We sell parts and bare vehicles for hobby and school robots through dealers, who ask for a small aluminium tracked chassis. Customers add their own controller, battery and programs.

1. Volume: 400 a year.
2. Two driven tracks, steered by their speeds alone, so that it can turn on the spot.
3. Payload: 4 kg on the deck.
4. Speed: at least 0.5 m/s, unloaded, on a level floor at 12 V.
5. With the full payload it must turn on the spot on carpet and climb a 15° plywood or carpeted ramp, in spells of up to 30 seconds.
6. It must pass over cables and door strips 10 mm high without grounding.
7. It must fit our shelf box, 210 mm long, 250 mm wide and 95 mm high inside, and weigh no more than 1 kg without payload.
8. The deck must take two servos at once, with their bodies below it: a standard one (body 40 x 20 mm, screws on 48 x 10 mm) and a 9 g micro servo (screws 28 mm apart). It also needs M3 holes for boards and a way to strap down a battery.
9. Supply: the customer's 7.2 to 12 V battery through a two-channel motor controller, 3 A a channel. The controllers' leads end in two-pole JST SM plugs and come down from the deck.
10. At the rear, above or just behind each track, a place for a sensor of up to 100 g on M2.5 screws. It must stand a 20 N push by hand.
11. A broken track must be mended in class with hand tools, without buying a whole new track. Wheels and motors must also come off with hand tools.
12. Use is indoors and dry, with floor dust.

## Design

**What the floor and the ramp ask of the motors**

With 4 kg on a chassis of about 0.8 kg, the weight is 47 N. On a 15° ramp each track must pull 47 × sin 15° / 2 = 6.1 N. Turning on carpet is harder. With friction of 1, the weight spread evenly along the tracks, the end wheels 118.6 mm apart and the tracks 183 mm apart, each track needs 47 × 118.6 / 4 / 183 = 7.6 N.

A sprocket of 13 teeth at 9.5 mm pitch moves the track 123.5 mm a turn, an effective radius of 19.7 mm. The turn then takes 0.15 N m a side and the ramp 0.12 N m before track friction.

The speed of 0.5 m/s needs 243 rpm. A 200 rpm gearmotor would pull harder but reach only 0.41 m/s. I take a 12 V, 300 rpm spur gearmotor, for 0.62 m/s. I put it at 0.1 N m rated and 0.4 N m stalled, so the ramp and the turn are short-spell work. At 7.2 V the stall torque falls to about 0.24 N m, still above the need. With the weight on the end wheels alone, though, a turn takes twice as much, 0.30 N m, which the motor gives at 12 V but not at 7.2 V.

A stalled motor pulls its track with 0.4 / 0.0197 = 20 N. That is the load case for the running gear.

**Why the sprocket is raised**

The sprocket could stand on the ground line in place of a front wheel. It would then carry the floor as well: with half the weight on one front corner at a door strip, 24 N on top of the track's 20 N. The gearbox bush is the sprocket's only bearing, and the track's centre lies 25 mm outside it, so I keep the floor off it.

The sprocket goes up to 54.2 mm and three idle road wheels carry the weight, their axles at 21.5 mm. At stall the 4 mm shaft is worst off where its flat starts: 20 N × 23 mm = 0.46 N m, about 90 MPa. The track wraps the sprocket by some 64°, two or three teeth.

**Two motors and a servo across one body**

The motors lie across the body under the front of the deck. Each is 52.5 mm long and the walls are 129 mm apart inside, which leaves 24 mm between the motors for the 20 mm servo. The gearbox shaft is 9.5 mm off centre; with the motor above it, 2.3 mm remains under the deck. The leads stay on the end caps, 13 mm from the centre line, and end in sockets tied to the backs of the motors. A motor stalls at 2 A and the sockets bear 3 A.

**One folded frame**

Separate sides bolted to a deck would need angles and screws, and the axles' squareness would depend on them. I fold the deck and both sides from one blank of 2.5 mm aluminium 5052-H32. At 400 a year it is laser cut and bent on a brake, with no press tools. Holes beside the bends are drilled after bending, so that they stay round and in place.

The deck is weakest on its centre line, where the servo openings leave 35 mm of metal. The whole payload there gives 40 × 129 / 4 = 1,290 N mm on a section of 36.5 mm³, or 35 MPa, against a yield of about 190 MPa.

The arm to the rear axle has a flange turned in along its lower edge, against the track's sideways twist. The flange's underside is 12.5 mm above the floor. A 2 mm front plate, leaning 20°, ties the walls in front. Two folded brackets carry the sensors above and just behind the tracks' rear ends.

**Wheels that leave room for the guide horns**

A track needs guiding from inside, so each link has two horns that run between two wheel discs. Three 17 mm brass standoffs hold the discs apart. The discs are laser cut from 3 mm sheet, then machined for the bearings. The sprocket discs are 2 mm thick and 16 mm apart, and their teeth pass through windows in the links. The road wheels stand slightly wider and run with 1.2 mm of each disc on the rail beside those windows.

**Keeping the axle screw out of bending**

At stall the two runs of track pull the rear wheel with about 40 N, 24.5 mm outside the wall. A bare M3 screw would see 0.98 N m on a 2.4 mm core, over 700 MPa at each hard start. So a steel sleeve, 4.99 mm across, runs through both bearings and the screw only clamps it.

The outer nut at 0.9 N m gives about 1,500 N. On the sleeve's end ring the joint opens at 1,500 × 0.91 mm = 1.4 N m, against 40 × 22.1 mm = 0.9 N m. A second nut locks the screw to the wall at 0.7 N m. That joint opens at about 1.07 N m, against 0.98 from the track alone, a margin smaller than the scatter of a tightening torque, so it isn't shown to hold. If a door strip adds 24 N from the floor during a stall, the wheel sees about 50 N. That is 1.1 N m at the sleeve, which holds, but 1.2 N m at the wall, where the joint opens and the thread bends. The front axle's slot leaves the nuts less metal to bear on, so with that axle drawn forward a stall in reverse can open its joint even on a flat floor. Both nuts take threadlocker. Before release they need a wider seat on the wall, by flanges or washers that also bridge the slot, and the sum redone for the strip and the turn. The model still has plain nuts.

**A track that can be mended**

A one-piece rubber track is quiet and grips well, but a tear means a new track. I use 40 links a side, each with its own pin. That is 32,000 links a year, enough for an injection mould, and acetal runs on steel pins without oil. The pins are headed from stainless wire, with a knurl that bites the outer end knuckle. Any pin can be driven out from the inner side where the track passes ahead of the wall.

The front axle slides in a slot to set the tension. The slot ends 0.5 mm behind the set position, so a slipped axle frees only about 0.9 mm of track.

**Getting the sprocket square and in line**

A turned stainless hub fits the motor shaft, which stops on the floor of the bore and so lines the sprocket up with the wheels. Two set screws hold it, one on the shaft's flat. The hub has two flats for the outer disc and one for the inner, so the standoff holes meet only when both rows of teeth are in line. An M4 screw and a turned aluminium cap clamp the outer disc.

**Building and taking apart**

The front plate goes on first, since the motors then leave no room for a spanner on its nuts. The motors follow, then the wheels and sprockets, each built aside. The sleeve lines up a wheel's two bearings before the outer disc's screws are tightened. The links are pinned in three lengths, laid round the wheels and joined. Then the front axle sets the tension and is locked, and the brackets and sockets finish the build. With the track open, hex keys and a spanner take off any wheel, sprocket or motor. A motor must move 15 mm inward to free its shaft, so the standard servo comes out first.

**Check against the brief**

- Volume: met; only the links need a mould.
- Steering by track speeds: met, with a motor for each track.
- Payload 4 kg: met in the deck, 35 MPa against about 190, but not yet at the axles' joints with the wall.
- Speed: 0.62 m/s at the motors' free speed. It stays above 0.5 m/s while drag takes less than 0.076 N m a side; to be tested.
- Turn and ramp: at 12 V the torque is there for short spells, but above the motor's rating. At 7.2 V the turn with the full payload is missed: with the weight on the end wheels it takes 0.30 N m, and the motor stalls at about 0.24 N m. Before release the middle wheels must be set lower than the end ones, until they carry half the weight on carpet and a turn takes about 0.30 / 2 = 0.15 N m. How much lower depends on how far the carpet gives, and has to be found by trial. The chassis will then rock a little on them. The model doesn't have this change yet: its middle wheels are still level with the end ones. Heating over 30 seconds is to be tested. So is grip: the ramp needs friction of 0.27, and acetal on smooth plywood may not give it; if it slips, the links need rubber pads.
- 10 mm strips: met, 12.5 mm clear.
- Box: met, 188.5 x 223 x 85 mm in 210 x 250 x 95, and 4 mm longer with the front axle fully forward.
- Mass: about 0.8 kg of the 1 kg allowed, met.
- Servos, boards and battery: met, with both servo openings (41 x 21 and 23.5 x 13.5 mm), M3 holes and strap slots.
- Supply: met at stall, 2 A a channel against 3 A, and the sockets take JST SM plugs. A sudden reversal at full speed can draw nearly 4 A for a moment, so the customer's program must ramp it.
- Sensor places: met. If one strip of the bracket's bend takes the whole 20 N push, it sees about 60 MPa, well under the sheet's yield of 190. The 3 mm holes take M2.5 screws.
- Repair: met with hex keys, spanner, pliers and punch.
- Dust: the bearings have shields but no seals, and the gearbox has none. Life is to be tested.

These points also remain open:

- The gearbox bush carries the overhung sprocket alone and will probably wear first. The motor's maker has still to confirm that it bears 20 N at 25 mm.
- The rear arm should hold its wheel within about half a degree at stall, an estimate to be tested.
- The slot takes up about 7 mm of track wear, but a link can come out only at about 8.6 mm, so a worn track runs slack for a while in between. The slot, and the wall round it, must be drawn about 1 mm further forward.
- A stall on a door strip or in a turn with the full payload can open an axle's joint at the wall, as can a stall in reverse with the front axle drawn forward; the nuts' wider seats must cure that, and the screw's life there is to be tested.
- There is no suspension and no brake. With the power cut the chassis can roll back down a ramp; the buyer must say whether it has to hold there.

design.py (build123d, millimetres) builds the pieces and their assembly, and ends with product, the parts list, where each made piece names the folder of its shop programs. Its other words: bodies: what moves as one, the first standing still; joins: how the copies of a body hold; joints: a tree, each at 0 in the pose drawn; flexible: thin and springy; loops: pins that close a linkage; couples: gears, screws, belts and cables; rolls: how it runs on the floor; cables: drawn only; order: each copy with the way it comes from, and how far; show: about six seconds of the product at work; along: threaded on before the wire is fixed; carries: the load of its use; yearly: how many are made in a year; spec: the ratings, loads, sizes and flows of such a product; drives: what moves each axis; tools: tool points with their payload; tolerances: datums, sizes and fits that matter, by piece. Part 1 of 2:

FILE: design.py
"""Aluminium tracked robot chassis: x runs from front to rear, y across, z up."""
import functools
import math

from build123d import *


# ---- Fasteners
CAP_HEAD = {3: (5.5, 3, 2.5), 4: (7, 4, 3)}  # ISO 4762: head diameter, head height, key
PITCH_M3, PITCH_M4 = 0.5, 0.7
CLEAR_M3 = 3.4
NUT_AF, NUT_H = 5.5, 2.4  # ISO 4032 M3
LOCK_NUT_H, LOCK_COLLAR_D = 4, (5.2, 4.4)  # ISO 10511 M3, inside the frame
DISC_SCREW_L, MOTOR_SCREW_L, FRAME_SCREW_L, AXLE_L, HUB_SCREW_L = 8, 6, 10, 45, 10  # lengths
SET_SCREW_L, SET_SCREW_KEY = 4, 1.5

# ---- Axes, as (x, z)
AXLE_Z = 21.5
AXLES = {"front": (-8.6, AXLE_Z), "middle": (62.5, AXLE_Z), "rear": (110, AXLE_Z)}  # the end wheels stand half a link out of step
TENSION_TRAVEL = (-4, 0.5)  # the front axle's slot; its rear end stops the axle before the track is slack enough to jump
AXLE_HOLE_D = 3.2
SPROCKET_AT = (27.5, 54.2)
TRACK_Y = 91.5
SIDES = {"left": -1, "right": 1}
WHEEL_TURN = {"front": 20, "middle": 70, "rear": 45}
SPROCKET_TURN = 165

# ---- Body: the deck and both truss sides are one blank
SHEET = 2.5
BEND_R = 2.5  # one thickness
DECK_Z, DECK_L, BODY_HALF = 85, 127, 67
BEND_Y, BEND_Z = BODY_HALF - SHEET - BEND_R, DECK_Z - SHEET - BEND_R
WALL_IN = BODY_HALF - SHEET
BEND_FRONT, WALL_REAR = 10, 125
CORNER_R = 1.5
NOSE_HALF = 51.5
FRONT_NOTCH, REAR_NOTCH = (4.5, 14), (5, 11)  # depth, width
SERVO = (46.5, 41, 21)  # standard 40 x 20 servo: x, length, width
SERVO_HOLES, SERVO_HOLE_D = (48, 10), 3
MICRO_SERVO = (97, 23.5, 13.5)  # 9 g micro servo, screws 28 apart
SERVO_NOTCH_W, SERVO_NOTCH_L, MICRO_NOTCH_L = 3, 50.5, 32
DECK_HOLES = [  # x, y, diameter; mirrored about the centre line
    (3, 12.2, 3.4), (3, 19.2, 3.4), (18, 15.5, 3.6), (31.5, 20.5, 3.4), (56, 20.5, 3.4),
    (61.5, 43.5, 4), (77.5, 43.5, 4), (69.5, 25.2, 3.4), (85.5, 25.2, 3.4),
    (121, 28.5, 5), (121, 45.5, 5), (123, 10, 3.4)]
DECK_SLOTS = [  # x, y, length, width, angle
    (5.7, 37.3, 25.5, 3.5, 90), (57, 31, 12, 3.2, 0), (77.5, 28.3, 8.5, 3.3, 90),
    (98.7, 38, 9, 4.2, 0), (98.7, 46, 9, 4.2, 0), (110, 22, 11, 3.5, 90)]
DECK_WINDOWS = [(41, 22, 8.2, 12), (96, 22, 8.2, 12)]  # x, y, length, width
CABLE_WINDOW = [(24.5, 36.3), (45.5, 36.3), (45.5, 46.7), (29, 46.7), (24.5, 41.5)]
BEND_SLOTS = [(38.7, 84.7, 58.7), (104.4, 110.4, 56.5), (118, DECK_L + 3, 59)]  # from x, to x, inner y
BEND_SLOT_ANGLE = 65  # how far round the bend the slots reach
WALL_BOTTOM = 17.5
WALL_FRONT = [(BEND_FRONT, BEND_Z), (0.7, 55.5), (5.5, 43.7), (-16.5, 25.7), (-16.5, WALL_BOTTOM)]
FLANGE_X, FLANGE_W = (54, 118), 7.5  # turned in under the rear arm, it keeps the rear wheel square against the track's pull
WALL_ARM = [(FLANGE_X[1], WALL_BOTTOM), (FLANGE_X[1], 31), (68, 52.2)]  # the arm behind the track
WALL_LUG = [(113.2, 64), (128.5, 64), (128.5, 70.5)]  # behind the bracket
WALL_TAIL = [(103.7, 73.3), (113.2, 73.3), *WALL_LUG, (DECK_L, 74), (WALL_REAR, BEND_Z)]
REAR_WINDOW = [(94.7, 77.4), (67.5, 77.4), (63.5, 74), (55, 52.7), (94.7, 75)]
FRONT_WINDOW = [(9, 27.5), (48, 27.5), (36, 39), (23, 39)]
WINDOW_R = 1
WALL_HOLE = (16.6, 76, 6)  # x, z, diameter
WALL_SLOTS = [(51, 75.7, 12, 3.5), (118.5, 75.8, 7.5, 3.2)]

# ---- Front plate: u across, v up the slope
PLATE_T, PLATE_BEND_R, PLATE_LEAN = 2, 2, 20
PLATE_AT = (-1.2, 64)
PLATE_TOP, PLATE_BOTTOM = 13, -12
PLATE_BEND_U = WALL_IN - PLATE_T - PLATE_BEND_R  # bent to size or up to 0.3 under, so that it slides between the walls
PLATE_LOBE = [(45, PLATE_BOTTOM), (34.5, -17.5), (15, -17.5), (15, -8.7)]
PLATE_WINDOW = [(17, 8.3), (17, 0), (8.8, 0), (8, 1.7)]
PLATE_HOLES = [(48.2, 0, 9.6), (34.4, -4, 7.8), (29.6, -12.7, 3.6), (20.8, -12.7, 3.6), (6.2, -4.5, 3)]
PLATE_SLOT = (33, 7.6, 13, 3)
TAB_L = 11
TAB_HOLE_DEPTH, TAB_HOLES_V = 7.7, (9.3, -4)

# ---- Rear bracket: from its front screw, u rearward, v up, w outward
BRACKET_AT, BRACKET_SCREW_GAP = (117.2, 69), 7
FOOT_V = -22.3  # underside of the foot
BRACKET_BEND_V, BRACKET_BEND_W = FOOT_V + SHEET + BEND_R, SHEET + BEND_R
BRACKET_BEND_U = (-1, 26.5)
BRACKET_LEG = [(-3.8, -14), (-3.8, 3.4), (18.5, 3.4), (BRACKET_BEND_U[1], -4)]
BRACKET_FOOT = [(4.5, 14.3), (12, 14.3), (12, 22), (40.5, 22), (40.5, 7.5), (38, BRACKET_BEND_W)]
BRACKET_WINDOW = (9.5, 19.8, -14.7, 6.7)  # from u, to u, top v, outer w
BRACKET_SLOT, BRACKET_HOLE = (7.2, -9.3, 12.5, 3.5), (20, -9.3, 3.5)
FOOT_HOLES_U, FOOT_HOLE_W, FOOT_HOLE_D = (15.6, 25, 36.4), 18.6, 3
FOOT_SLOT = (36.4, 10.8, 8, 3.4)

# ---- Gearmotor: 33 mm spur gearbox with an offset 4 mm D shaft, on a 520 can
MOTOR_D, GEARBOX_L, CAN_L, END_CAP_L = 33, 16.5, 21, 15
MOTOR_SEAM = 0.4
SHAFT_OFFSET = 9.5
MOTOR_LEAN = 5
MOTOR_AT = (SPROCKET_AT[0] + SHAFT_OFFSET * math.sin(math.radians(MOTOR_LEAN)), SPROCKET_AT[1] + SHAFT_OFFSET * math.cos(math.radians(MOTOR_LEAN)))
MOTOR_PCD, MOTOR_TAP_L = 27, 5
BOSS_D, BOSS_L, BOSS_HOLE_D = 8, 2, 8.4
SHAFT_D, SHAFT_FLAT, SHAFT_L, SHAFT_FLAT_L, SHAFT_INSIDE = 4, 3.5, 15, 11, 8
SHAFT_PLAY, SHAFT_CHAMFER = 0.04, 0.6
TAG, TAG_GROOVE = (0.5, 2.8, 8), (3, 4)  # solder tag: thickness, width, length; its groove: depth, width
TAG_R, TAG_TURN = MOTOR_D / 2 - TAG_GROOVE[0], 45
PLUG, PLUG_MOUTH = (5.6, 8, 14), (3.6, 6, 7)  # JST SM two-pole socket: thickness, width, length
PLUG_KEY, PLUG_CATCH = 1, (1, 3, 2)
PLUG_PITCH, LEAD_D, LEAD_BEND_R = 2.5, 1.4, 4.5
CAP_END_Y = WALL_IN - GEARBOX_L - CAN_L - END_CAP_L
LEAD_R, LEAD_Y = (MOTOR_D + LEAD_D) / 2, CAP_END_Y + 2  # the leads lie on the end cap, clear of the servo bay
PLUG_AT, PLUG_Y = (MOTOR_AT[0] + (MOTOR_D + PLUG[0]) / 2, MOTOR_AT[1]), CAP_END_Y + 8  # on the back of the motor
TIE_W, TIE_T, TIE_HEAD, TIE_Y = 2.5, 1, (3.5, 4.5, 4.5), PLUG_Y + 5.5  # cable tie round end cap and socket

# ---- Road wheels and sprockets
WHEEL_D, SPOKES = 35, 3
WHEEL_T, SPROCKET_T = 3, 2
STANDOFF_L, SPROCKET_STANDOFF_L = 17, 16  # the road wheels are the wider, so that they run on the rails beside the tooth windows
STANDOFF_AF, STANDOFF_R = 4.7, 8.2
DISC_HOLE_D = 3.2
WINDOW_RADII, WINDOW_ANGLE, WINDOW_CORNER = (10, 14.3), 88, 1.3
SMALL_HOLE_R, SMALL_HOLE_D = 7.4, 2.5
BEARING_BORE, BEARING_D, BEARING_W = 5, 10, 4  # MR105ZZ
BEARING_INNER_D, BEARING_OUTER_BORE = 6.1, 6.5
SHIELD_D, SHIELD_DEPTH = 8.6, 0.2
BEARING_SEAT_D = 9.99  # the middle of N7
SHOULDER_D, SHOULDER_T = 8.8, 0.5  # stops the outer ring
DISC_IN = STANDOFF_L / 2
DISC_OUT = DISC_IN + WHEEL_T
BEARING_IN = DISC_IN + SHOULDER_T
BEARING_OUT = BEARING_IN + BEARING_W
END_FLOAT = 0.6  # of a wheel between the spacer and the sleeve's collar
SPACER_D, SPACER_BORE = 7, 5.1
SPACER_L = TRACK_Y - BEARING_OUT - END_FLOAT / 2 - BODY_HALF - NUT_H
SLEEVE_D, SLEEVE_BORE = 4.99, 3.2  # g6 in the inner rings
SLEEVE_COLLAR_D, SLEEVE_COLLAR_L = 6, 0.6  # under the axle screw's head
JOURNAL_L = SPACER_L + END_FLOAT + 2 * BEARING_OUT
SLEEVE_L = JOURNAL_L + SLEEVE_COLLAR_L
EDGE, SMALL_EDGE = 0.3, 0.15  # lead-in chamfers
SPROCKET_IN = SPROCKET_STANDOFF_L / 2
SPROCKET_OUT = SPROCKET_IN + SPROCKET_T
TEETH, TIP_R, TOOTH_TIP_W, TOOTH_ROOT_W, TOOTH_R = 13, 21.4, 2.8, 4.2, 0.8
HUB_D, HUB_FLAT, HUB_PLAY = 9.9, 4.2, 0.2  # diameter, axis to flat, play in the discs
HUB_GAP = 2  # from the side wall
HUB_L = TRACK_Y + SPROCKET_IN - BODY_HALF - HUB_GAP
HUB_FLAT_L = SPROCKET_STANDOFF_L + SPROCKET_T + 0.5
SPIGOT, SPIGOT_L = (7.8, 6.4), SPROCKET_T - 0.2  # diameter, across flats
SHAFT_SEAT = WALL_IN + SHAFT_L - BODY_HALF - HUB_GAP  # the shaft's end stops on the bore's flat floor, which lines the sprocket up with the wheels
HUB_BORES = {"shaft": (SHAFT_D, SHAFT_SEAT - 0.5, 3.8, SHAFT_SEAT), "screw": (4, 10, 3.3, 12.5)}  # diameter and depth, finished and drilled
COLLAR_D, COLLAR_L = 12, 8.5  # takes the set screws flush
SET_SCREW_AT = 4.5
SET_SCREWS = [(90, SHAFT_FLAT - SHAFT_D / 2), (180, SHAFT_D / 2)]  # angle, radius of the tip: on the flat and square to it
HUB_CAP_D, HUB_CAP_BORE, HUB_CAP_L = 10, 4.3, 2.5

# ---- Track
LINKS, LINK_PITCH, TRACK_W = 40, 9.5, 40
KNUCKLE_R, HINGE_GAP = 1.7, 0.2
PIN_D, PIN_TIGHT, PIN_FREE = 1.6, 1.58, 1.8  # snug in all five knuckles of its own link
KNURL_D, KNURL_L = 1.68, 2.6  # over the crests under the head, which bite the end knuckle and keep the pin in
PIN_TIGHT_LIMITS, KNURL_LIMITS = (-0.03, 0.04), (-0.02, 0.02)
FREE_HOLE_X = LINK_PITCH / 2 - 0.09  # set in by its play, so that the pulled track keeps its pitch
PIN_HEAD_D, PIN_HEAD_H, PIN_L = 2.6, 0.7, 38
PIN_POINT_D, PIN_POINT_L = 0.9, 0.8  # finds its way from knuckle to knuckle
TIGHT_KNUCKLES = [(0, 2), (6.4, 12.1), (16.4, 19)]  # from y, to y; mirrored
FREE_KNUCKLES = [(2.2, 6.2), (12.3, 16.2)]
TOOTH_WINDOW = (7.7, 10.3)
PAD_Z, PAD_HALF = (-KNUCKLE_R, 0.2), LINK_PITCH / 2 - KNUCKLE_R - HINGE_GAP  # flush with the knuckles inside: the road wheels' rail
CLEAT_Z, CLEAT_W, CLEAT_HALF = 2.3, 1.8, 16.2
CHEVRONS = [(-1, 2, 1), (1, 6.2, 1), (-1, 12.1, -1)]  # slanted ends on the cleat's lengths: end of the link, y, way of the slant
CHEVRON_W, CHEVRON_DEPTH = 1.6, 0.5
CLEAT_DIMPLE = (1.1, 0.2)  # diameter, depth
RIBS, RIB_W, RIB_H = [(2.5, 1.7), (6.5, 7.1), (12, 11.4), (15.7, 16.7)], 0.8, 0.8  # y at each end
WEBS, WEB_L = [(6.4, 7.7), (10.9, 12.1)], 3.5  # from y, to y
HORN_Y, HORN_BASE, HORN_TIP, HORN_H = 6.9, (5, 1.6), (2.6, 0.9), 4.5
TOOTH_ANGLE = 360 / TEETH
FOLD = (-30, 55)  # what a link's hinge allows: backward to the cleat, inward to the horns
PITCH_R = LINK_PITCH / 2 / math.sin(math.pi / TEETH)
ROOT_R = PITCH_R - KNUCKLE_R - 0.03
WRAP_R = math.hypot(WHEEL_D / 2 + KNUCKLE_R, LINK_PITCH / 2)  # of the pins round a road wheel
LIFT_OFF, LIFT_R = 7, 6  # a link lies flat until the end wheel has left it: how far its pin runs on, and on what radius it then rises
FIRST_PIN_X = -12.4  # the foremost pin on the ground, with the teeth midway between their knuckles
BASE = (Align.CENTER, Align.CENTER, Align.MIN)
TOP = (Align.CENTER, Align.CENTER, Align.MAX)


def polar(radius, angle, centre=(0, 0)):
    return centre[0] + radius * math.cos(math.radians(angle)), centre[1] + radius * math.sin(math.radians(angle))


def drill_point(d):
    return d / 2 / math.tan(math.radians(118 / 2))


def both_sides(points):
    """A whole outline from its half at positive u."""
    return [*points, *((-u, v) for u, v in reversed(points))]


def corners(sketch, points):
    return [v for v in sketch.vertices() if any(math.dist((v.X, v.Y), p) < 1e-3 for p in points)]


def outline(points, radius=0, sharp=()):
    """A face through the points, its corners rounded but for the sharp ones."""
    turning = sum(a[0] * b[1] - a[1] * b[0] for a, b in zip(points, points[1:] + points[:1]))
    with BuildSketch(mode=Mode.PRIVATE) as face:
        Polygon(*(points if turning > 0 else points[::-1]), align=None)
        if radius:
            fillet(corners(face, [p for p in points if p not in sharp]), radius)
    return face.sketch


def radial(angle, radius):
    """A place on a set screw's axis in the hub; its z points outward."""
    return Plane((*polar(radius, angle), SET_SCREW_AT), x_dir=(0, 0, 1), z_dir=(*polar(1, angle), 0)).location


def on_plate(v, depth):
    """The (x, z) of a point up the front plate's slope and behind its face."""
    return polar(depth, -PLATE_LEAN, polar(v, 90 - PLATE_LEAN, PLATE_AT))


PLATE_SCREWS = [on_plate(v, TAB_HOLE_DEPTH) for v in TAB_HOLES_V]
BRACKET_SCREWS = [(BRACKET_AT[0] + k * BRACKET_SCREW_GAP, BRACKET_AT[1]) for k in range(2)]
MOTOR_TAPS = [polar(MOTOR_PCD / 2, 90 + 120 * k) for k in range(3)]  # on the gearbox, whose shaft lies at -y
MOTOR_SCREWS = [polar(MOTOR_PCD / 2, 90 - MOTOR_LEAN + 120 * k, MOTOR_AT) for k in range(3)]


def deck_sketch():
    """The flat deck between the two bends."""
    bend_ends = [(BEND_FRONT, BEND_Y), (DECK_L, BEND_Y)]
    half = [(FRONT_NOTCH[0], FRONT_NOTCH[1] / 2), (0, FRONT_NOTCH[1] / 2), (0, NOSE_HALF), *bend_ends,
            (DECK_L, REAR_NOTCH[1] / 2), (DECK_L - REAR_NOTCH[0], REAR_NOTCH[1] / 2)]
    edge = [*half, *((x, -y) for x, y in reversed(half))]
    plate = outline(edge, CORNER_R, sharp=[(x, s * y) for x, y in bend_ends for s in (1, -1)])
    cable_window = outline(CABLE_WINDOW, CORNER_R)
    with BuildSketch(mode=Mode.PRIVATE) as one_side:
        add(cable_window)
        for x, y, d in DECK_HOLES:
            with Locations((x, y)):
                Circle(d / 2)
        for x, y, length, width, angle in DECK_SLOTS:
            with Locations((x, y)):
                SlotOverall(length, width, rotation=angle)
        for x, y, length, width in DECK_WINDOWS:
            with Locations((x, y)):
                RectangleRounded(length, width, CORNER_R)
        for x0, x1, y in BEND_SLOTS:
            with Locations((x0, y)):
                RectangleRounded(x1 - x0, BODY_HALF, CORNER_R, align=Align.MIN)
        mirror(about=Plane.XZ)
    with BuildSketch(mode=Mode.PRIVATE) as deck:
        add(plate)
        add(one_side.sketch, mode=Mode.SUBTRACT)
        for (x, length, width), notches in ((SERVO, SERVO_NOTCH_L), (MICRO_SERVO, MICRO_NOTCH_L)):
            with Locations((x, 0)):
                RectangleRounded(length, width, WINDOW_R, mode=Mode.SUBTRACT)
                SlotOverall(notches, SERVO_NOTCH_W, mode=Mode.SUBTRACT)
        with Locations((SERVO[0], 0)), GridLocations(*SERVO_HOLES, 2, 2):
            Circle(SERVO_HOLE_D / 2, mode=Mode.SUBTRACT)
    return deck.sketch


def wall_sketch():
    """A truss side below its bend, in (x, z)."""
    wall = outline(WALL_FRONT + WALL_ARM + WALL_TAIL, CORNER_R, sharp=[WALL_FRONT[0], WALL_ARM[0], WALL_TAIL[-1]])
    windows = [outline(points, WINDOW_R) for points in (REAR_WINDOW, FRONT_WINDOW)]
    with BuildSketch(mode=Mode.PRIVATE) as side:
        add(wall)
        add(windows, mode=Mode.SUBTRACT)
        with Locations(*PLATE_SCREWS, *BRACKET_SCREWS, *MOTOR_SCREWS):
            Circle(CLEAR_M3 / 2, mode=Mode.SUBTRACT)
        with Locations(AXLES["middle"], AXLES["rear"]):
            Circle(AXLE_HOLE_D / 2, mode=Mode.SUBTRACT)
        with Locations((AXLES["front"][0] + sum(TENSION_TRAVEL) / 2, AXLE_Z)):
            SlotCenterToCenter(TENSION_TRAVEL[1] - TENSION_TRAVEL[0], AXLE_HOLE_D, mode=Mode.SUBTRACT)
        with Locations(SPROCKET_AT):
            Circle(BOSS_HOLE_D / 2, mode=Mode.SUBTRACT)
        with Locations(WALL_HOLE[:2]):
            Circle(WALL_HOLE[2] / 2, mode=Mode.SUBTRACT)
        for x, z, length, width in WALL_SLOTS:
            with Locations((x, z)):
                RectangleRounded(length, width, WINDOW_R, mode=Mode.SUBTRACT)
    return side.sketch


def make_body():
    deck, wall = deck_sketch(), wall_sketch()
    bend_axis = Axis((0, BEND_Y, BEND_Z), (-1, 0, 0))
    with BuildPart() as body:
        # One bend, less its slots
        with BuildSketch(Plane.XZ.offset(-BEND_Y)):
            with Locations((BEND_FRONT, DECK_Z - SHEET)):
                Rectangle(WALL_REAR - BEND_FRONT, SHEET, align=Align.MIN)
        revolve(axis=bend_axis, revolution_arc=90)
        with BuildSketch(Plane.XZ.offset(-BEND_Y)):
            for x0, x1, _ in BEND_SLOTS:
                with Locations((x0, BEND_Z + BEND_R / 2)):
                    Rectangle(x1 - x0, 2 * SHEET, align=Align.MIN)
        revolve(axis=bend_axis, revolution_arc=BEND_SLOT_ANGLE, mode=Mode.SUBTRACT)
        slot_corner = polar(BEND_R + SHEET / 2, 90 - BEND_SLOT_ANGLE, (BEND_Y, BEND_Z))
        fillet([e for e in body.edges() if math.dist(tuple(e.center())[1:], slot_corner) < 1e-3 and e.center().X < WALL_REAR - 1], CORNER_R)
        # Its truss side
        with BuildSketch(Plane.XZ.offset(-BODY_HALF)):
            add(wall)
        extrude(amount=SHEET)
        # The flange under the rear arm, and the other hand
        with BuildSketch(Plane.XY.offset(WALL_BOTTOM)):
            with Locations((FLANGE_X[0], WALL_IN)):
                Rectangle(FLANGE_X[1] - FLANGE_X[0], SHEET, align=Align.MIN)
        revolve(axis=Axis((0, BEND_Y, WALL_BOTTOM), (-1, 0, 0)), revolution_arc=90)
        with Locations((FLANGE_X[0], BEND_Y, WALL_BOTTOM - BEND_R)):
            Box(FLANGE_X[1] - FLANGE_X[0], FLANGE_W, SHEET, align=(Align.MIN, Align.MAX, Align.MAX))
        fillet(body.edges().filter_by(Axis.Z).group_by(Axis.Y)[0], CORNER_R)
        mirror(about=Plane.XZ)
        # Deck
        with BuildSketch(Plane.XY.offset(DECK_Z - SHEET)):
            add(deck)
        extrude(amount=SHEET)
    return body.part


def plate_sketch():
    """The face of the front plate between its two bends."""
    bend_ends = [(PLATE_BEND_U, PLATE_TOP), (PLATE_BEND_U, PLATE_BOTTOM)]
    plate = outline(both_sides(bend_ends + PLATE_LOBE), CORNER_R, sharp=both_sides(bend_ends))
    window = outline(both_sides(PLATE_WINDOW), WINDOW_R)
    with BuildSketch(mode=Mode.PRIVATE) as face:
        add(plate)
        add(window, mode=Mode.SUBTRACT)
        for u, v, d in PLATE_HOLES:
            with Locations((u, v), (-u, v)):
                Circle(d / 2, mode=Mode.SUBTRACT)
        u, v, length, width = PLATE_SLOT
        with Locations((u, v), (-u, v)):
            SlotOverall(length, width, mode=Mode.SUBTRACT)
    return face.sketch


def tab_sketch():
    """An end tab of the front plate, in (depth, v)."""
    root = [(PLATE_T + PLATE_BEND_R, PLATE_TOP), (PLATE_T + PLATE_BEND_R, PLATE_BOTTOM)]
    plate = outline([*root, (TAB_L, PLATE_BOTTOM), (TAB_L, PLATE_TOP)], CORNER_R, sharp=root)
    with BuildSketch(mode=Mode.PRIVATE) as tab:
        add(plate)
        with Locations(*((TAB_HOLE_DEPTH, v) for v in TAB_HOLES_V)):
            Circle(CLEAR_M3 / 2, mode=Mode.SUBTRACT)
    return tab.sketch


def make_front_plate():
    face, tab = plate_sketch(), tab_sketch()
    with BuildPart() as plate:
        with BuildSketch(Plane.YZ.offset(PLATE_BEND_U)):
            with Locations((PLATE_BOTTOM, 0)):
                Rectangle(PLATE_TOP - PLATE_BOTTOM, PLATE_T, align=Align.MIN)
        revolve(axis=Axis((PLATE_BEND_U, 0, PLATE_T + PLATE_BEND_R), (0, -1, 0)), revolution_arc=90)
        with BuildSketch(Plane.ZY.offset(-WALL_IN)):
            add(tab)
        extrude(amount=PLATE_T)
        mirror(about=Plane.YZ)
        with BuildSketch():
            add(face)
        extrude(amount=PLATE_T)
    return plate.part


def bracket_sketches():
    """The bracket's upright leg in (u, v) and its foot in (u, w)."""
    leg_root = [(u, BRACKET_BEND_V) for u in reversed(BRACKET_BEND_U)]
    foot_root = (BRACKET_BEND_U[0], BRACKET_BEND_W)
    leg_plate = outline(leg_root + BRACKET_LEG, 2 * CORNER_R, sharp=leg_root)
    foot_plate = outline([foot_root, *BRACKET_FOOT], CORNER_R, sharp=[foot_root, BRACKET_FOOT[-1]])
    u0, u1, top, out = BRACKET_WINDOW
    with BuildSketch(mode=Mode.PRIVATE) as leg:
        add(leg_plate)
        with Locations((0, 0), (BRACKET_SCREW_GAP, 0)):
            Circle(CLEAR_M3 / 2, mode=Mode.SUBTRACT)
        with Locations(BRACKET_SLOT[:2]):
            RectangleRounded(*BRACKET_SLOT[2:], WINDOW_R, mode=Mode.SUBTRACT)
        with Locations(BRACKET_HOLE[:2]):
            Circle(BRACKET_HOLE[2] / 2, mode=Mode.SUBTRACT)
        with Locations((u0, top)):
            RectangleRounded(u1 - u0, u1 - u0, CORNER_R, align=(Align.MIN, Align.MAX), mode=Mode.SUBTRACT)
    with BuildSketch(mode=Mode.PRIVATE) as foot:
        add(foot_plate)
        with Locations(*((u, FOOT_HOLE_W) for u in FOOT_HOLES_U)):
            Circle(FOOT_HOLE_D / 2, mode=Mode.SUBTRACT)
        with Locations(FOOT_SLOT[:2]):
            SlotOverall(*FOOT_SLOT[2:], rotation=90, mode=Mode.SUBTRACT)
        with Locations((u0, out)):
            RectangleRounded(u1 - u0, u1 - u0, CORNER_R, align=(Align.MIN, Align.MAX), mode=Mode.SUBTRACT)
    return leg.sketch, foot.sketch


def make_left_bracket():
    leg, foot = bracket_sketches()
    with BuildPart() as bracket:
        with BuildSketch():
            add(leg)
        extrude(amount=SHEET)
        # The bend, on each side of the window
        with BuildSketch(Plane.XZ.offset(-BRACKET_BEND_V)):
            for u0, u1 in ((BRACKET_BEND_U[0], BRACKET_WINDOW[0]), (BRACKET_WINDOW[1], BRACKET_BEND_U[1])):
                with Locations((u0, 0)):
                    Rectangle(u1 - u0, SHEET, align=Align.MIN)
        revolve(axis=Axis((0, BRACKET_BEND_V, BRACKET_BEND_W), (-1, 0, 0)), revolution_arc=90)
        with BuildSketch(Plane.XZ.offset(-FOOT_V - SHEET)):
            add(foot)
        extrude(amount=SHEET)
    return bracket.part


def make_right_bracket():
    left = make_left_bracket()
    with BuildPart() as bracket:
        mirror(left, about=Plane.XZ)
    return bracket.part


def spoke_cuts():
    """What every disc loses: three curved windows and the standoffs' screw holes."""
    with BuildSketch(mode=Mode.PRIVATE) as window:
        Circle(WINDOW_RADII[1])
        Circle(WINDOW_RADII[0], mode=Mode.SUBTRACT)
        Polygon((0, 0), polar(WHEEL_D, -WINDOW_ANGLE / 2), polar(WHEEL_D, WINDOW_ANGLE / 2), align=None, mode=Mode.INTERSECT)
        fillet(window.vertices().filter_by(lambda v: abs(v.Y) > 1), WINDOW_CORNER)
    with BuildSketch(mode=Mode.PRIVATE) as cuts:
        with PolarLocations(0, SPOKES, 180 / SPOKES):
            add(window.sketch)
        with PolarLocations(STANDOFF_R, SPOKES):
            Circle(DISC_HOLE_D / 2)
        with PolarLocations(SMALL_HOLE_R, SPOKES, 180 / SPOKES):
            Circle(SMALL_HOLE_D / 2)
    return cuts.sketch


def make_wheel_disc():
    cuts = spoke_cuts()
    with BuildPart() as disc:
        with BuildSketch():
            Circle(WHEEL_D / 2)
            add(cuts, mode=Mode.SUBTRACT)
        extrude(amount=WHEEL_T)
        with Locations((0, 0, WHEEL_T)):
            Hole(SHOULDER_D / 2)
            CounterSinkHole(BEARING_SEAT_D / 2, BEARING_SEAT_D / 2 + EDGE, WHEEL_T - SHOULDER_T, 90)  # seat for the MR105 bearing
    return disc.part


def sprocket_sketch():
    """A toothed disc without its bore."""
    tip = [(TIP_R, TOOTH_TIP_W / 2), (TIP_R, -TOOTH_TIP_W / 2)]
    root = [(ROOT_R - 0.5, -TOOTH_ROOT_W / 2), (ROOT_R - 0.5, TOOTH_ROOT_W / 2)]
    tooth, cuts = outline(tip + root, TOOTH_R, sharp=root), spoke_cuts()
    with BuildSketch(mode=Mode.PRIVATE) as disc:
        Circle(ROOT_R)
        with PolarLocations(0, TEETH):
            add(tooth)
        add(cuts, mode=Mode.SUBTRACT)
    return disc.sketch


def make_inner_sprocket():
    teeth = sprocket_sketch()
    with BuildPart() as disc:
        with BuildSketch():
            add(teeth)
        extrude(amount=SPROCKET_T)
        with BuildSketch():  # the hub's flat clocks its teeth to the outer disc's
            Circle((HUB_D + HUB_PLAY) / 2)
            with Locations((-HUB_FLAT - HUB_PLAY / 2, 0)):
                Rectangle(HUB_D, HUB_D, align=(Align.MAX, Align.CENTER), mode=Mode.SUBTRACT)
        extrude(amount=SPROCKET_T, mode=Mode.SUBTRACT)
    return disc.part


def make_outer_sprocket():
    teeth = sprocket_sketch()
    with BuildPart() as disc:
        with BuildSketch():
            add(teeth)
        extrude(amount=SPROCKET_T)
        with BuildSketch():  # two flats take the hub's torque
            Circle((SPIGOT[0] + HUB_PLAY) / 2)
            Rectangle(*(size + HUB_PLAY for size in SPIGOT), mode=Mode.INTERSECT)
        extrude(amount=SPROCKET_T, mode=Mode.SUBTRACT)
    return disc.part


def make_drive_hub():
    with BuildPart() as hub:
        Cylinder(COLLAR_D / 2, COLLAR_L, align=BASE)
        Cylinder(HUB_D / 2, HUB_L, align=BASE)
        with Locations((0, 0, HUB_L)):
            Cylinder(SPIGOT[0] / 2, SPIGOT_L, align=BASE)
        chamfer([max(rims, key=lambda e: e.radius) for rims in hub.edges().filter_by(GeomType.CIRCLE).group_by(Axis.Z)], EDGE)
        # Two flats for the outer disc and one for the inner: the standoffs' holes meet only with the teeth in line
        with Locations(*((0, s * (SPIGOT[1] + HUB_D) / 2, HUB_L) for s in (1, -1))):
            Box(HUB_D, HUB_D, SPIGOT_L, align=BASE, mode=Mode.SUBTRACT)
        with Locations((-HUB_FLAT - HUB_D / 2, 0, HUB_L)):
            Box(HUB_D, HUB_D, HUB_FLAT_L, align=TOP, mode=Mode.SUBTRACT)
        # H7 bore for the motor's 4 mm D shaft at one end, M4 for the end screw at the other
        for end, (d, depth, drill, drilled) in zip((Plane.YX, Plane.XY.offset(HUB_L + SPIGOT_L)), HUB_BORES.values()):
            with Locations(end):
                CounterSinkHole(d / 2, d / 2 + EDGE, depth, 90)
                Cylinder(drill / 2, drilled, align=TOP, mode=Mode.SUBTRACT)
        _, _, drill, drilled = HUB_BORES["screw"]
        with Locations((0, 0, HUB_L + SPIGOT_L - drilled)):
            Cone(0, drill / 2, drill_point(drill), align=TOP, mode=Mode.SUBTRACT)
        # Two M3 for the set screws
        with Locations(*(radial(angle, 0) for angle, _ in SET_SCREWS)):
            Cylinder(3 / 2, COLLAR_D, align=BASE, mode=Mode.SUBTRACT)
    return hub.part


def make_hub_cap():
    with BuildPart() as cap:
        Cylinder(HUB_CAP_D / 2, HUB_CAP_L, align=BASE)
        chamfer(cap.edges().filter_by(GeomType.CIRCLE).sort_by(Axis.Z)[-1], EDGE)
        Hole(HUB_CAP_BORE / 2)
    return cap.part


def make_axle_spacer():
    with BuildPart() as spacer:
        Cylinder(SPACER_D / 2, SPACER_L, align=BASE)
        with Locations((0, 0, SPACER_L)):
            CounterSinkHole(SPACER_BORE / 2, SPACER_BORE / 2 + SMALL_EDGE, counter_sink_angle=90)
    return spacer.part


def make_bearing_sleeve():
    """The wheel's stub axle: it runs through both bearings and the spacer, and the axle screw holds it in compression."""
    with BuildPart() as sleeve:
        Cylinder(SLEEVE_D / 2, JOURNAL_L, align=BASE)
        chamfer(sleeve.edges().filter_by(GeomType.CIRCLE).sort_by(Axis.Z)[0], SMALL_EDGE)
        with Locations((0, 0, JOURNAL_L)):
            Cylinder(SLEEVE_COLLAR_D / 2, SLEEVE_COLLAR_L, align=BASE)
        with Locations(Plane.YX):
            CounterSinkHole(SLEEVE_BORE / 2, SLEEVE_BORE / 2 + SMALL_EDGE, SLEEVE_L / 2, 90)
        with Locations((0, 0, SLEEVE_L)):
            CounterSinkHole(SLEEVE_BORE / 2, SLEEVE_BORE / 2 + EDGE, SLEEVE_L / 2, 90)
    return sleeve.part


def knuckle_sketch(cleat):
    """The section of a knuckle: round, or drawn up into the cleat, which is crowned about the pin."""
    corner = (CLEAT_W / 2, math.sqrt(CLEAT_Z ** 2 - (CLEAT_W / 2) ** 2))
    flank = polar(KNUCKLE_R, math.degrees(math.atan2(corner[1], corner[0]) - math.acos(KNUCKLE_R / math.hypot(*corner))))
    with BuildSketch(mode=Mode.PRIVATE) as section:
        if cleat:
            with BuildLine():
                Line(flank, corner)
                ThreePointArc(corner, (0, CLEAT_Z), (-corner[0], corner[1]))
                Line((-corner[0], corner[1]), (-flank[0], flank[1]))
                ThreePointArc((-flank[0], flank[1]), (0, -KNUCKLE_R), flank)
            make_face()
        else:
            Circle(KNUCKLE_R)
    return section.sketch


def pin_holes(reach):
    """Both pin holes from the link's middle out to y = reach, each with a lead-in at its mouth."""
    with BuildPart(mode=Mode.PRIVATE) as holes:
        for x, d, lanes in ((-LINK_PITCH / 2, PIN_TIGHT, TIGHT_KNUCKLES), (FREE_HOLE_X, PIN_FREE, FREE_KNUCKLES)):
            bore, mouth = x + d / 2, lanes[-1][1]
            with BuildSketch():
                Polygon((x, 0), (bore, 0), (bore, mouth - EDGE), (bore + EDGE, mouth), (bore + EDGE, reach), (x, reach), align=None)
            revolve(axis=Axis((x, 0, 0), (0, 1, 0)))
    return holes.part


def make_track_link():
    """Pins lie along y, the tread faces +z, and the tight knuckles are at -x."""
    half = LINK_PITCH / 2
    knuckles = [(x, y0, y1, knuckle_sketch(y1 <= CLEAT_HALF))
                for x, lanes in ((-half, TIGHT_KNUCKLES), (half, FREE_KNUCKLES)) for y0, y1 in lanes]
    holes = pin_holes(TRACK_W / 2)
    chevrons = [outline([(end * half - way * CLEAT_W, y), (end * half + way * CLEAT_W, y), (end * half + way * CLEAT_W, y - CHEVRON_W)])
                for end, y, way in CHEVRONS]
    with BuildPart() as link:
        # Pad, with a tongue to each knuckle and the window for the sprocket's tooth
        with BuildSketch(Plane.XY.offset(PAD_Z[0])):
            Rectangle(2 * PAD_HALF, TRACK_W / 2, align=(Align.CENTER, Align.MIN))
            for x, y0, y1, _ in knuckles:
                with Locations((x / 2, (y0 + y1) / 2)):
                    Rectangle(half, y1 - y0)
            with Locations((0, sum(TOOTH_WINDOW) / 2)):
                Rectangle(2 * LINK_PITCH, TOOTH_WINDOW[1] - TOOTH_WINDOW[0], mode=Mode.SUBTRACT)
        extrude(amount=PAD_Z[1] - PAD_Z[0])
        # Knuckles, each with its length of the cleat
        for x, y0, y1, section in knuckles:
            with BuildSketch(Plane.XZ.offset(-y1)):
                with Locations((x, 0)):
                    add(section)
            extrude(amount=y1 - y0)
        with BuildSketch(Plane.XY.offset(CLEAT_Z)):
            add(chevrons)
        extrude(amount=-CHEVRON_DEPTH, mode=Mode.SUBTRACT)
        # Tread ribs; beside the tooth window they run on into the knuckle that the tooth pushes
        with BuildSketch(Plane.XY.offset(PAD_Z[1])):
            for y0, y1 in RIBS:
                Polygon((-PAD_HALF, y0 - RIB_W / 2), (PAD_HALF, y1 - RIB_W / 2), (PAD_HALF, y1 + RIB_W / 2), (-PAD_HALF, y0 + RIB_W / 2), align=None)
            for y0, y1 in WEBS:
                with Locations((-half, (y0 + y1) / 2)):
                    Rectangle(WEB_L, y1 - y0, align=(Align.MIN, Align.CENTER))
        extrude(amount=RIB_H)
        # Guide horn, which runs between the wheel discs
        for depth, size in ((0, HORN_BASE), (HORN_H, HORN_TIP)):
            with BuildSketch(Plane.XY.offset(PAD_Z[0] - depth)):
                with Locations((0, HORN_Y)):
                    Rectangle(*size)
        loft()
        add(holes, mode=Mode.SUBTRACT)
        mirror(about=Plane.XZ)
        with Locations((-half, 0, CLEAT_Z)):
            Hole(CLEAT_DIMPLE[0] / 2, CLEAT_DIMPLE[1])
    return link.part


def make_track_pin():
    with BuildPart() as pin:
        Cylinder(PIN_D / 2, PIN_L - PIN_POINT_L, align=TOP)
        Cylinder(PIN_HEAD_D / 2, PIN_HEAD_H, align=BASE)
        chamfer(pin.edges().filter_by(GeomType.CIRCLE).sort_by(Axis.Z)[-1], EDGE)
        with Locations((0, 0, PIN_POINT_L - PIN_L)):
            Cone(PIN_POINT_D / 2, PIN_D / 2, PIN_POINT_L, align=TOP)
        Cylinder(KNURL_D / 2, KNURL_L - EDGE, align=TOP)
        with Locations((0, 0, -KNURL_L)):
            Cone(PIN_D / 2, KNURL_D / 2, EDGE, align=BASE)
    return pin.part


def make_gearbox():
    with BuildPart() as gearbox:
        Cylinder(MOTOR_D / 2, GEARBOX_L, align=TOP)
        chamfer(gearbox.edges().filter_by(GeomType.CIRCLE), MOTOR_SEAM)
        with Locations(*MOTOR_TAPS):
            Hole(3 / 2, MOTOR_TAP_L)
        with Locations((0, -SHAFT_OFFSET)):
            Cylinder(BOSS_D / 2, BOSS_L, align=BASE)
        with Locations((0, -SHAFT_OFFSET, BOSS_L)):
            Hole((SHAFT_D + SHAFT_PLAY) / 2, BOSS_L + SHAFT_INSIDE)
    return gearbox.part


def make_motor_can():
    with BuildPart() as can:
        Cylinder(MOTOR_D / 2, CAN_L, align=TOP)
        chamfer(can.edges().filter_by(GeomType.CIRCLE).sort_by(Axis.Z)[-1], MOTOR_SEAM)
    return can.part


def make_motor_end_cap():
    with BuildPart() as cap:
        Cylinder(MOTOR_D / 2, END_CAP_L, align=TOP)
        fillet(cap.edges().filter_by(GeomType.CIRCLE).sort_by(Axis.Z)[0], CORNER_R)
        with PolarLocations(TAG_R, 2, TAG_TURN):
            Box(*TAG_GROOVE, END_CAP_L, align=(Align.MIN, Align.CENTER, Align.MAX), mode=Mode.SUBTRACT)
    return cap.part


def make_motor_tag():
    with BuildPart() as tag:
        Box(*TAG, align=(Align.MIN, Align.CENTER, Align.MAX))
    return tag.part


def make_motor_shaft():
    with BuildPart() as shaft:
        with Locations((0, 0, -SHAFT_INSIDE)):
            Cylinder((SHAFT_D - SHAFT_PLAY / 2) / 2, SHAFT_INSIDE + SHAFT_L, align=BASE)
        chamfer(shaft.edges().filter_by(GeomType.CIRCLE).sort_by(Axis.Z)[-1], SHAFT_CHAMFER)
        with Locations((0, SHAFT_FLAT, SHAFT_L)):
            Box(SHAFT_D, SHAFT_D, SHAFT_FLAT_L, align=TOP, mode=Mode.SUBTRACT)
    return shaft.part


def make_motor_plug():
    """The leads enter at z = 0, and the controller's plug goes into the keyed mouth at the other end."""
    with BuildPart() as plug:
        Box(*PLUG, align=BASE)
        with Locations((PLUG[0] / 2, 0, PLUG[2] - PLUG_CATCH[2])):
            Box(*PLUG_CATCH, align=(Align.MIN, Align.CENTER, Align.MAX))
        with BuildSketch(Plane.XY.offset(PLUG[2])) as mouth:
            Rectangle(*PLUG_MOUTH[:2])
            chamfer(mouth.vertices().group_by(Axis.X)[0], PLUG_KEY)
        extrude(amount=-PLUG_MOUTH[2], mode=Mode.SUBTRACT)
        with Locations(Plane.XY.reverse()), GridLocations(0, PLUG_PITCH, 1, 2):
            Hole(LEAD_D / 2, PLUG_MOUTH[2] / 2)
    return plug.part


def make_cable_tie():
    """Drawn tight round the end cap and the socket, which lies at +x."""
    motor_r = MOTOR_D / 2
    corner = (motor_r + PLUG[0], PLUG[1] / 2)
    leaves = polar(motor_r, math.degrees(math.atan2(corner[1], corner[0]) + math.acos(motor_r / math.hypot(*corner))))
    with BuildSketch(mode=Mode.PRIVATE) as inside:
        with BuildLine():
            Polyline(leaves, corner, (corner[0], -corner[1]), (leaves[0], -leaves[1]))
            ThreePointArc((leaves[0], -leaves[1]), (-motor_r, 0), leaves)
        make_face()
    with BuildPart() as tie:
        with BuildSketch():
            offset(inside.sketch, TIE_T)
            add(inside.sketch, mode=Mode.SUBTRACT)
        extrude(amount=TIE_W / 2, both=True)
        with Locations((corner[0], 0)):
            Box(*TIE_HEAD, align=(Align.MIN, Align.CENTER, Align.CENTER))
    return tie.part


def make_cap_screw(d, length):
    head_d, head_h, key = CAP_HEAD[d]
    with BuildPart() as screw:
        Cylinder(head_d / 2, head_h, align=BASE)
        Cylinder(d / 2, length, align=TOP)
        rims = screw.edges().filter_by(GeomType.CIRCLE).sort_by(Axis.Z)
        chamfer([rims[0], rims[-1]], d / 10)
        with BuildSketch(Plane.XY.offset(head_h)):
            RegularPolygon(key / 2, 6, major_radius=False)
        extrude(amount=-0.55 * head_h, mode=Mode.SUBTRACT)
    return screw.part


def make_set_screw():
    with BuildPart() as screw:
        Cylinder(3 / 2, SET_SCREW_L, align=TOP)
        chamfer(screw.edges().filter_by(GeomType.CIRCLE).sort_by(Axis.Z)[0], EDGE)
        with BuildSketch():
            RegularPolygon(SET_SCREW_KEY / 2, 6, major_radius=False)
        extrude(amount=-SET_SCREW_KEY, mode=Mode.SUBTRACT)
    return screw.part


def make_hexagon(across_flats, length):
    """An M3 nut or standoff."""
    with BuildPart() as hexagon:
        Cylinder(across_flats / math.sqrt(3), length, align=BASE)
        chamfer(hexagon.edges().filter_by(GeomType.CIRCLE), EDGE)
        with BuildSketch():
            RegularPolygon(across_flats / 2, 6, major_radius=False)
        extrude(amount=length, mode=Mode.INTERSECT)
        Hole(3 / 2)
    return hexagon.part


def make_lock_nut():
    nut = make_hexagon(NUT_AF, NUT_H)
    with BuildPart() as lock_nut:
        add(nut)
        with Locations((0, 0, NUT_H)):
            Cone(LOCK_COLLAR_D[0] / 2, LOCK_COLLAR_D[1] / 2, LOCK_NUT_H - NUT_H, align=BASE)
        Hole(3 / 2)
    return lock_nut.part


def make_bearing_inner_ring():
    with BuildPart() as ring:
        Cylinder(BEARING_INNER_D / 2, BEARING_W, align=BASE)
        Hole(BEARING_BORE / 2)
    return ring.part


def make_bearing_outer_ring():
    """With its two sunk shields."""
    with BuildPart() as ring:
        Cylinder(BEARING_D / 2, BEARING_W, align=BASE)
        chamfer(ring.edges().filter_by(GeomType.CIRCLE), SMALL_EDGE)
        Hole(BEARING_OUTER_BORE / 2)
        with Locations((0, 0, 0), (0, 0, BEARING_W)):
            Cylinder(SHIELD_D / 2, 2 * SHIELD_DEPTH, mode=Mode.SUBTRACT)
    return ring.part


def track_path(sag):
    """The line of the pins, anticlockwise from the front end of the ground run; the long upper run sags."""
    lift_offs = [((x, CLEAT_Z + LIFT_R), LIFT_R) for x in (AXLES["front"][0] - LIFT_OFF, AXLES["rear"][0] + LIFT_OFF)]
    wheels = [*lift_offs, (AXLES["rear"], WRAP_R), (SPROCKET_AT, PITCH_R), (AXLES["front"], WRAP_R)]
    runs = list(zip(wheels, wheels[1:] + wheels[:1]))
    leaves = [math.degrees(math.atan2(b[1] - a[1], b[0] - a[0]) - math.acos((ra - rb) / math.dist(a, b))) % 360 for (a, ra), (b, rb) in runs]
    fractions, path = [i / 200 for i in range(200)], []
    for ((a, ra), (b, rb)), start, end, dip in zip(runs, leaves, leaves[1:] + leaves[:1], (0, 0, sag, 0, 0)):
        p, q = polar(ra, start, a), polar(rb, start, b)
        path += [polar(-dip * math.sin(math.pi * t) ** 2, start, (p[0] + t * (q[0] - p[0]), p[1] + t * (q[1] - p[1]))) for t in fractions]
        path += [polar(rb, start + (end - start) % 360 * t, b) for t in fractions]
    return path


def pins_along(path, first_x):
    """One pin after another, a pitch apart, from one on the ground."""
    pins = [(first_x, CLEAT_Z)]
    ahead = path[next(k for k, (x, _) in enumerate(path) if x > first_x):] + path
    for a, b in zip(ahead, ahead[1:]):
        near, far = math.dist(pins[-1], a), math.dist(pins[-1], b)
        if far >= LINK_PITCH and len(pins) <= LINKS:
            t = (LINK_PITCH - near) / (far - near)
            pins.append((a[0] + t * (b[0] - a[0]), a[1] + t * (b[1] - a[1])))
    return pins


@functools.cache
def track_pins(advance=0):
    """The pins of the closed loop, when it has run on by so many links: the upper run takes up the slack."""
    if advance >= 1:
        pins = track_pins(advance - 1)
        return pins[1:] + pins[:1]
    least, most = 0, LINK_PITCH
    for _ in range(16):
        sag = (least + most) / 2
        pins = pins_along(track_path(sag), FIRST_PIN_X + advance * LINK_PITCH)
        least, most = (sag, most) if pins[-1][0] > pins[0][0] else (least, sag)
    return pins[:-1]


def folds(pins):
    """The angle by which the track turns at each pin."""
    headings = [math.degrees(math.atan2(b[1] - a[1], b[0] - a[0])) for a, b in zip(pins, pins[1:] + pins[:1])]
    return [(headings[k] - headings[k - 1] + 180) % 360 - 180 for k in range(LINKS)]


def across(at, side, out, turn=0, inward=False):
    """A place at (x, z), so far out from the centre plane; its z points outward, its x is turned up from +x."""
    cos, sin = polar(1, turn)
    return Plane((at[0], side * out, at[1]), x_dir=(cos, 0, sin), z_dir=(0, -side if inward else side, 0)).location


def link_place(a, b, side):
    """A link from pin a to pin b, tread outward."""
    dx, dz = b[0] - a[0], b[1] - a[1]
    return Plane(((a[0] + b[0]) / 2, side * TRACK_Y, (a[1] + b[1]) / 2), x_dir=(dx, 0, dz), z_dir=(dz, 0, -dx)).location

PINS = track_pins()
SPANS = list(zip(PINS, PINS[1:] + PINS[:1]))
WHEELS = [(AXLES[name], side, WHEEL_TURN[name]) for side in SIDES.values() for name in AXLES]
MOTOR_PLACES = [across(MOTOR_AT, side, WALL_IN, 90 + 90 * side - MOTOR_LEAN) for side in SIDES.values()]
TAG_PLACES = [Location((*polar(TAG_R, turn), -GEARBOX_L - CAN_L), turn) for turn in (TAG_TURN, TAG_TURN + 180)]
SPROCKETS = [(SPROCKET_AT, side, SPROCKET_TURN) for side in SIDES.values()]
WHEEL_POSTS, SPROCKET_POSTS = ([(polar(STANDOFF_R, turn + 360 * k / SPOKES, at), side, turn + 360 * k / SPOKES + 90)
                                for at, side, turn in wheels for k in range(SPOKES)] for wheels in (WHEELS, SPROCKETS))
DISC_SCREWS = [(*post, DISC_OUT) for post in WHEEL_POSTS] + [(*post, SPROCKET_OUT) for post in SPROCKET_POSTS]

if __name__ == "__main__":
    wheel_disc, inner_sprocket, outer_sprocket = make_wheel_disc(), make_inner_sprocket(), make_outer_sprocket()
    hub, hub_cap, spacer, sleeve = make_drive_hub(), make_hub_cap(), make_axle_spacer(), make_bearing_sleeve()
    link, pin = make_track_link(), make_track_pin()
    gearbox, can, end_cap, shaft = make_gearbox(), make_motor_can(), make_motor_end_cap(), make_motor_shaft()
    tag, plug, tie = make_motor_tag(), make_motor_plug(), make_cable_tie()
    disc_screw, motor_screw, frame_screw = make_cap_screw(3, DISC_SCREW_L), make_cap_screw(3, MOTOR_SCREW_L), make_cap_screw(3, FRAME_SCREW_L)
    axle, hub_screw, set_screw = make_cap_screw(3, AXLE_L), make_cap_screw(4, HUB_SCREW_L), make_set_screw()
    nut, lock_nut = make_hexagon(NUT_AF, NUT_H), make_lock_nut()
    standoff, sprocket_standoff = make_hexagon(STANDOFF_AF, STANDOFF_L), make_hexagon(STANDOFF_AF, SPROCKET_STANDOFF_L)
    inner_ring, outer_ring = make_bearing_inner_ring(), make_bearing_outer_ring()
    sides = SIDES.values()
    plate_place = Plane((PLATE_AT[0], 0, PLATE_AT[1]), x_dir=(0, 1, 0), z_dir=Vector(1, 0, 0).rotate(Axis.Y, PLATE_LEAN)).location
    hub_places = [across(at, s, BODY_HALF + HUB_GAP, turn) for at, s, turn in SPROCKETS]
    assembly = Compound(children=[
        Location() * make_body(),  # Body-1
        plate_place * make_front_plate(),  # Front plate-1
        across(BRACKET_AT, SIDES["left"], BODY_HALF) * make_left_bracket(),  # Left bracket-1
        across(BRACKET_AT, SIDES["right"], BODY_HALF) * make_right_bracket(),  # Right bracket-1
        *[across(at, s, BODY_HALF) * frame_screw for s in sides for at in PLATE_SCREWS],  # Plate screw
        *[across(at, s, WALL_IN - PLATE_T, 90 - PLATE_LEAN, inward=True) * lock_nut for s in sides for at in PLATE_SCREWS],  # Plate nut
        *[across(at, s, BODY_HALF + SHEET) * frame_screw for s in sides for at in BRACKET_SCREWS],  # Bracket screw
        *[across(at, s, WALL_IN, 90, inward=True) * lock_nut for s in sides for at in BRACKET_SCREWS],  # Bracket nut
        *[place * gearbox for place in MOTOR_PLACES],  # Gearbox
        *[place * Location((0, 0, -GEARBOX_L)) * can for place in MOTOR_PLACES],  # Motor can
        *[place * Location((0, 0, -GEARBOX_L - CAN_L)) * end_cap for place in MOTOR_PLACES],  # Motor end cap
        *[place * at * tag for place in MOTOR_PLACES for at in TAG_PLACES],  # Motor tag
        *[across(at, s, WALL_IN, turn) * shaft for at, s, turn in SPROCKETS],  # Motor shaft
        *[across(at, s, BODY_HALF) * motor_screw for s in sides for at in MOTOR_SCREWS],  # Motor screw
        *[across(PLUG_AT, s, PLUG_Y) * plug for s in sides],  # Motor plug
        *[across(MOTOR_AT, s, TIE_Y) * tie for s in sides],  # Cable tie
        *[place * hub for place in hub_places],  # Drive hub
        *[place * radial(angle, tip + SET_SCREW_L) * set_screw for place in hub_places for angle, tip in SET_SCREWS],  # Set screw
        *[across(at, s, TRACK_Y - SPROCKET_IN, turn, inward=True) * inner_sprocket for at, s, turn in SPROCKETS],  # Inner sprocket
        *[across(at, s, TRACK_Y + SPROCKET_IN, turn) * outer_sprocket for at, s, turn in SPROCKETS],  # Outer sprocket
        *[across(at, s, TRACK_Y + SPROCKET_OUT) * hub_cap for at, s, _ in SPROCKETS],  # Hub cap
        *[across(at, s, TRACK_Y + SPROCKET_OUT + HUB_CAP_L) * hub_screw for at, s, _ in SPROCKETS],  # Hub screw
        *[across(at, s, TRACK_Y + e * DISC_IN, turn, e < 0) * wheel_disc for at, s, turn in WHEELS for e in (-1, 1)],  # Wheel disc
        *[across(at, s, TRACK_Y - DISC_IN, turn) * standoff for at, s, turn in WHEEL_POSTS],  # Standoff
        *[across(at, s, TRACK_Y - SPROCKET_IN, turn) * sprocket_standoff for at, s, turn in SPROCKET_POSTS],  # Sprocket standoff
        *[across(at, s, TRACK_Y + e * face, turn, e < 0) * disc_screw for at, s, turn, face in DISC_SCREWS for e in (-1, 1)],  # Disc screw
        *[across(at, s, TRACK_Y + e * BEARING_IN, 0, e < 0) * outer_ring for at, s, _ in WHEELS for e in (-1, 1)],  # Bearing outer ring
        *[across(at, s, TRACK_Y + e * BEARING_IN, 0, e < 0) * inner_ring for at, s, _ in WHEELS for e in (-1, 1)],  # Bearing inner ring
        *[across(at, s, BODY_HALF + NUT_H) * sleeve for at, s, _ in WHEELS],  # Bearing sleeve
        *[across(at, s, BODY_HALF + NUT_H) * spacer for at, s, _ in WHEELS],  # Axle spacer
        *[across(at, s, BODY_HALF + NUT_H + SLEEVE_L) * axle for at, s, _ in WHEELS],  # Axle screw
        *[across(at, s, BODY_HALF, 90) * nut for at, s, _ in WHEELS],  # Outer axle nut
        *[across(at, s, WALL_IN, 90, inward=True) * nut for at, s, _ in WHEELS],  # Inner axle nut
        *[link_place(a, b, s) * link for s in sides for a, b in SPANS],  # Track link
        *[across(at, s, TRACK_Y + TIGHT_KNUCKLES[-1][1]) * pin for s in sides for at in PINS],  # Track pin
    ])


def copies(piece, group, size=1):
    """The names of one group of a piece's copies; groups count from 0."""
    return [f"{piece}-{group * size + k + 1}" for k in range(size)]


def way(side):
    return [0, side, 0]


def put(names, direction, travel):
    return {"put": names, "from": list(direction), "travel": travel}


def disc_screws(wheel):
    """The inner and the outer screws of a wheel; the sprockets follow the road wheels."""
    names = copies("Disc screw", wheel, 2 * SPOKES)
    return names[::2], names[1::2]


# Each track is a closed chain of hinges, counted both ways from the foremost link of its ground run.
GROUND_LINKS = int((AXLES["rear"][0] + LIFT_OFF - FIRST_PIN_X) / LINK_PITCH) - 1
HINGES = [(k, 1) for k in range(1, LINKS // 2 + 1)] + [(-k % LINKS, -1) for k in range((LINKS - 1) // 2)]  # pin, way round
CLOSING = LINKS // 2 + 1
MESHED = max(range(LINKS), key=lambda k: PINS[k][1])  # the link on top of the sprocket
STRIPS = {"upper": (19, 35, 100), "front": (-5, 6, 200), "rear": (6, 19, 350)}  # first link, end, the way it comes from
RUN = [k / 4 for k in range(4 * GROUND_LINKS + 1)]  # in links


def driving(advance):
    """The sprockets' turn, and how the tracks fold, when both have run on by so many links."""
    turned = [now - drawn for now, drawn in zip(folds(track_pins(advance)), folds(PINS))]
    move = {}
    for hand in SIDES:
        move[f"{hand} sprocket"] = advance * TOOTH_ANGLE
        move |= {f"{hand} hinge {k + 1}": round(sense * turned[k], 3) for k, sense in HINGES}
    return move


bodies, joints, loops, couples, joins, rolling, drives, cables = {"frame": ["Body-1"]}, [], [], [], [], [], [], []
order = [{"put": ["Body-1"]}, put(["Front plate-1"], (-1, 0, 0), 30)]
for n, side in enumerate(SIDES.values()):
    order += [put(copies("Plate screw", n, 2), way(side), 10), put(copies("Plate nut", n, 2), way(-side), 20)]
for n, side in enumerate(SIDES.values()):
    motor = [f"{part}-{n + 1}" for part in ("Gearbox", "Motor can", "Motor end cap", "Motor shaft")] + copies("Motor tag", n, 2)
    order += [{"put": motor, "path": [[0, -side * (SHAFT_L + 1), 0], [0, 0, -70]]}, put(copies("Motor screw", n, 3), way(side), 10)]
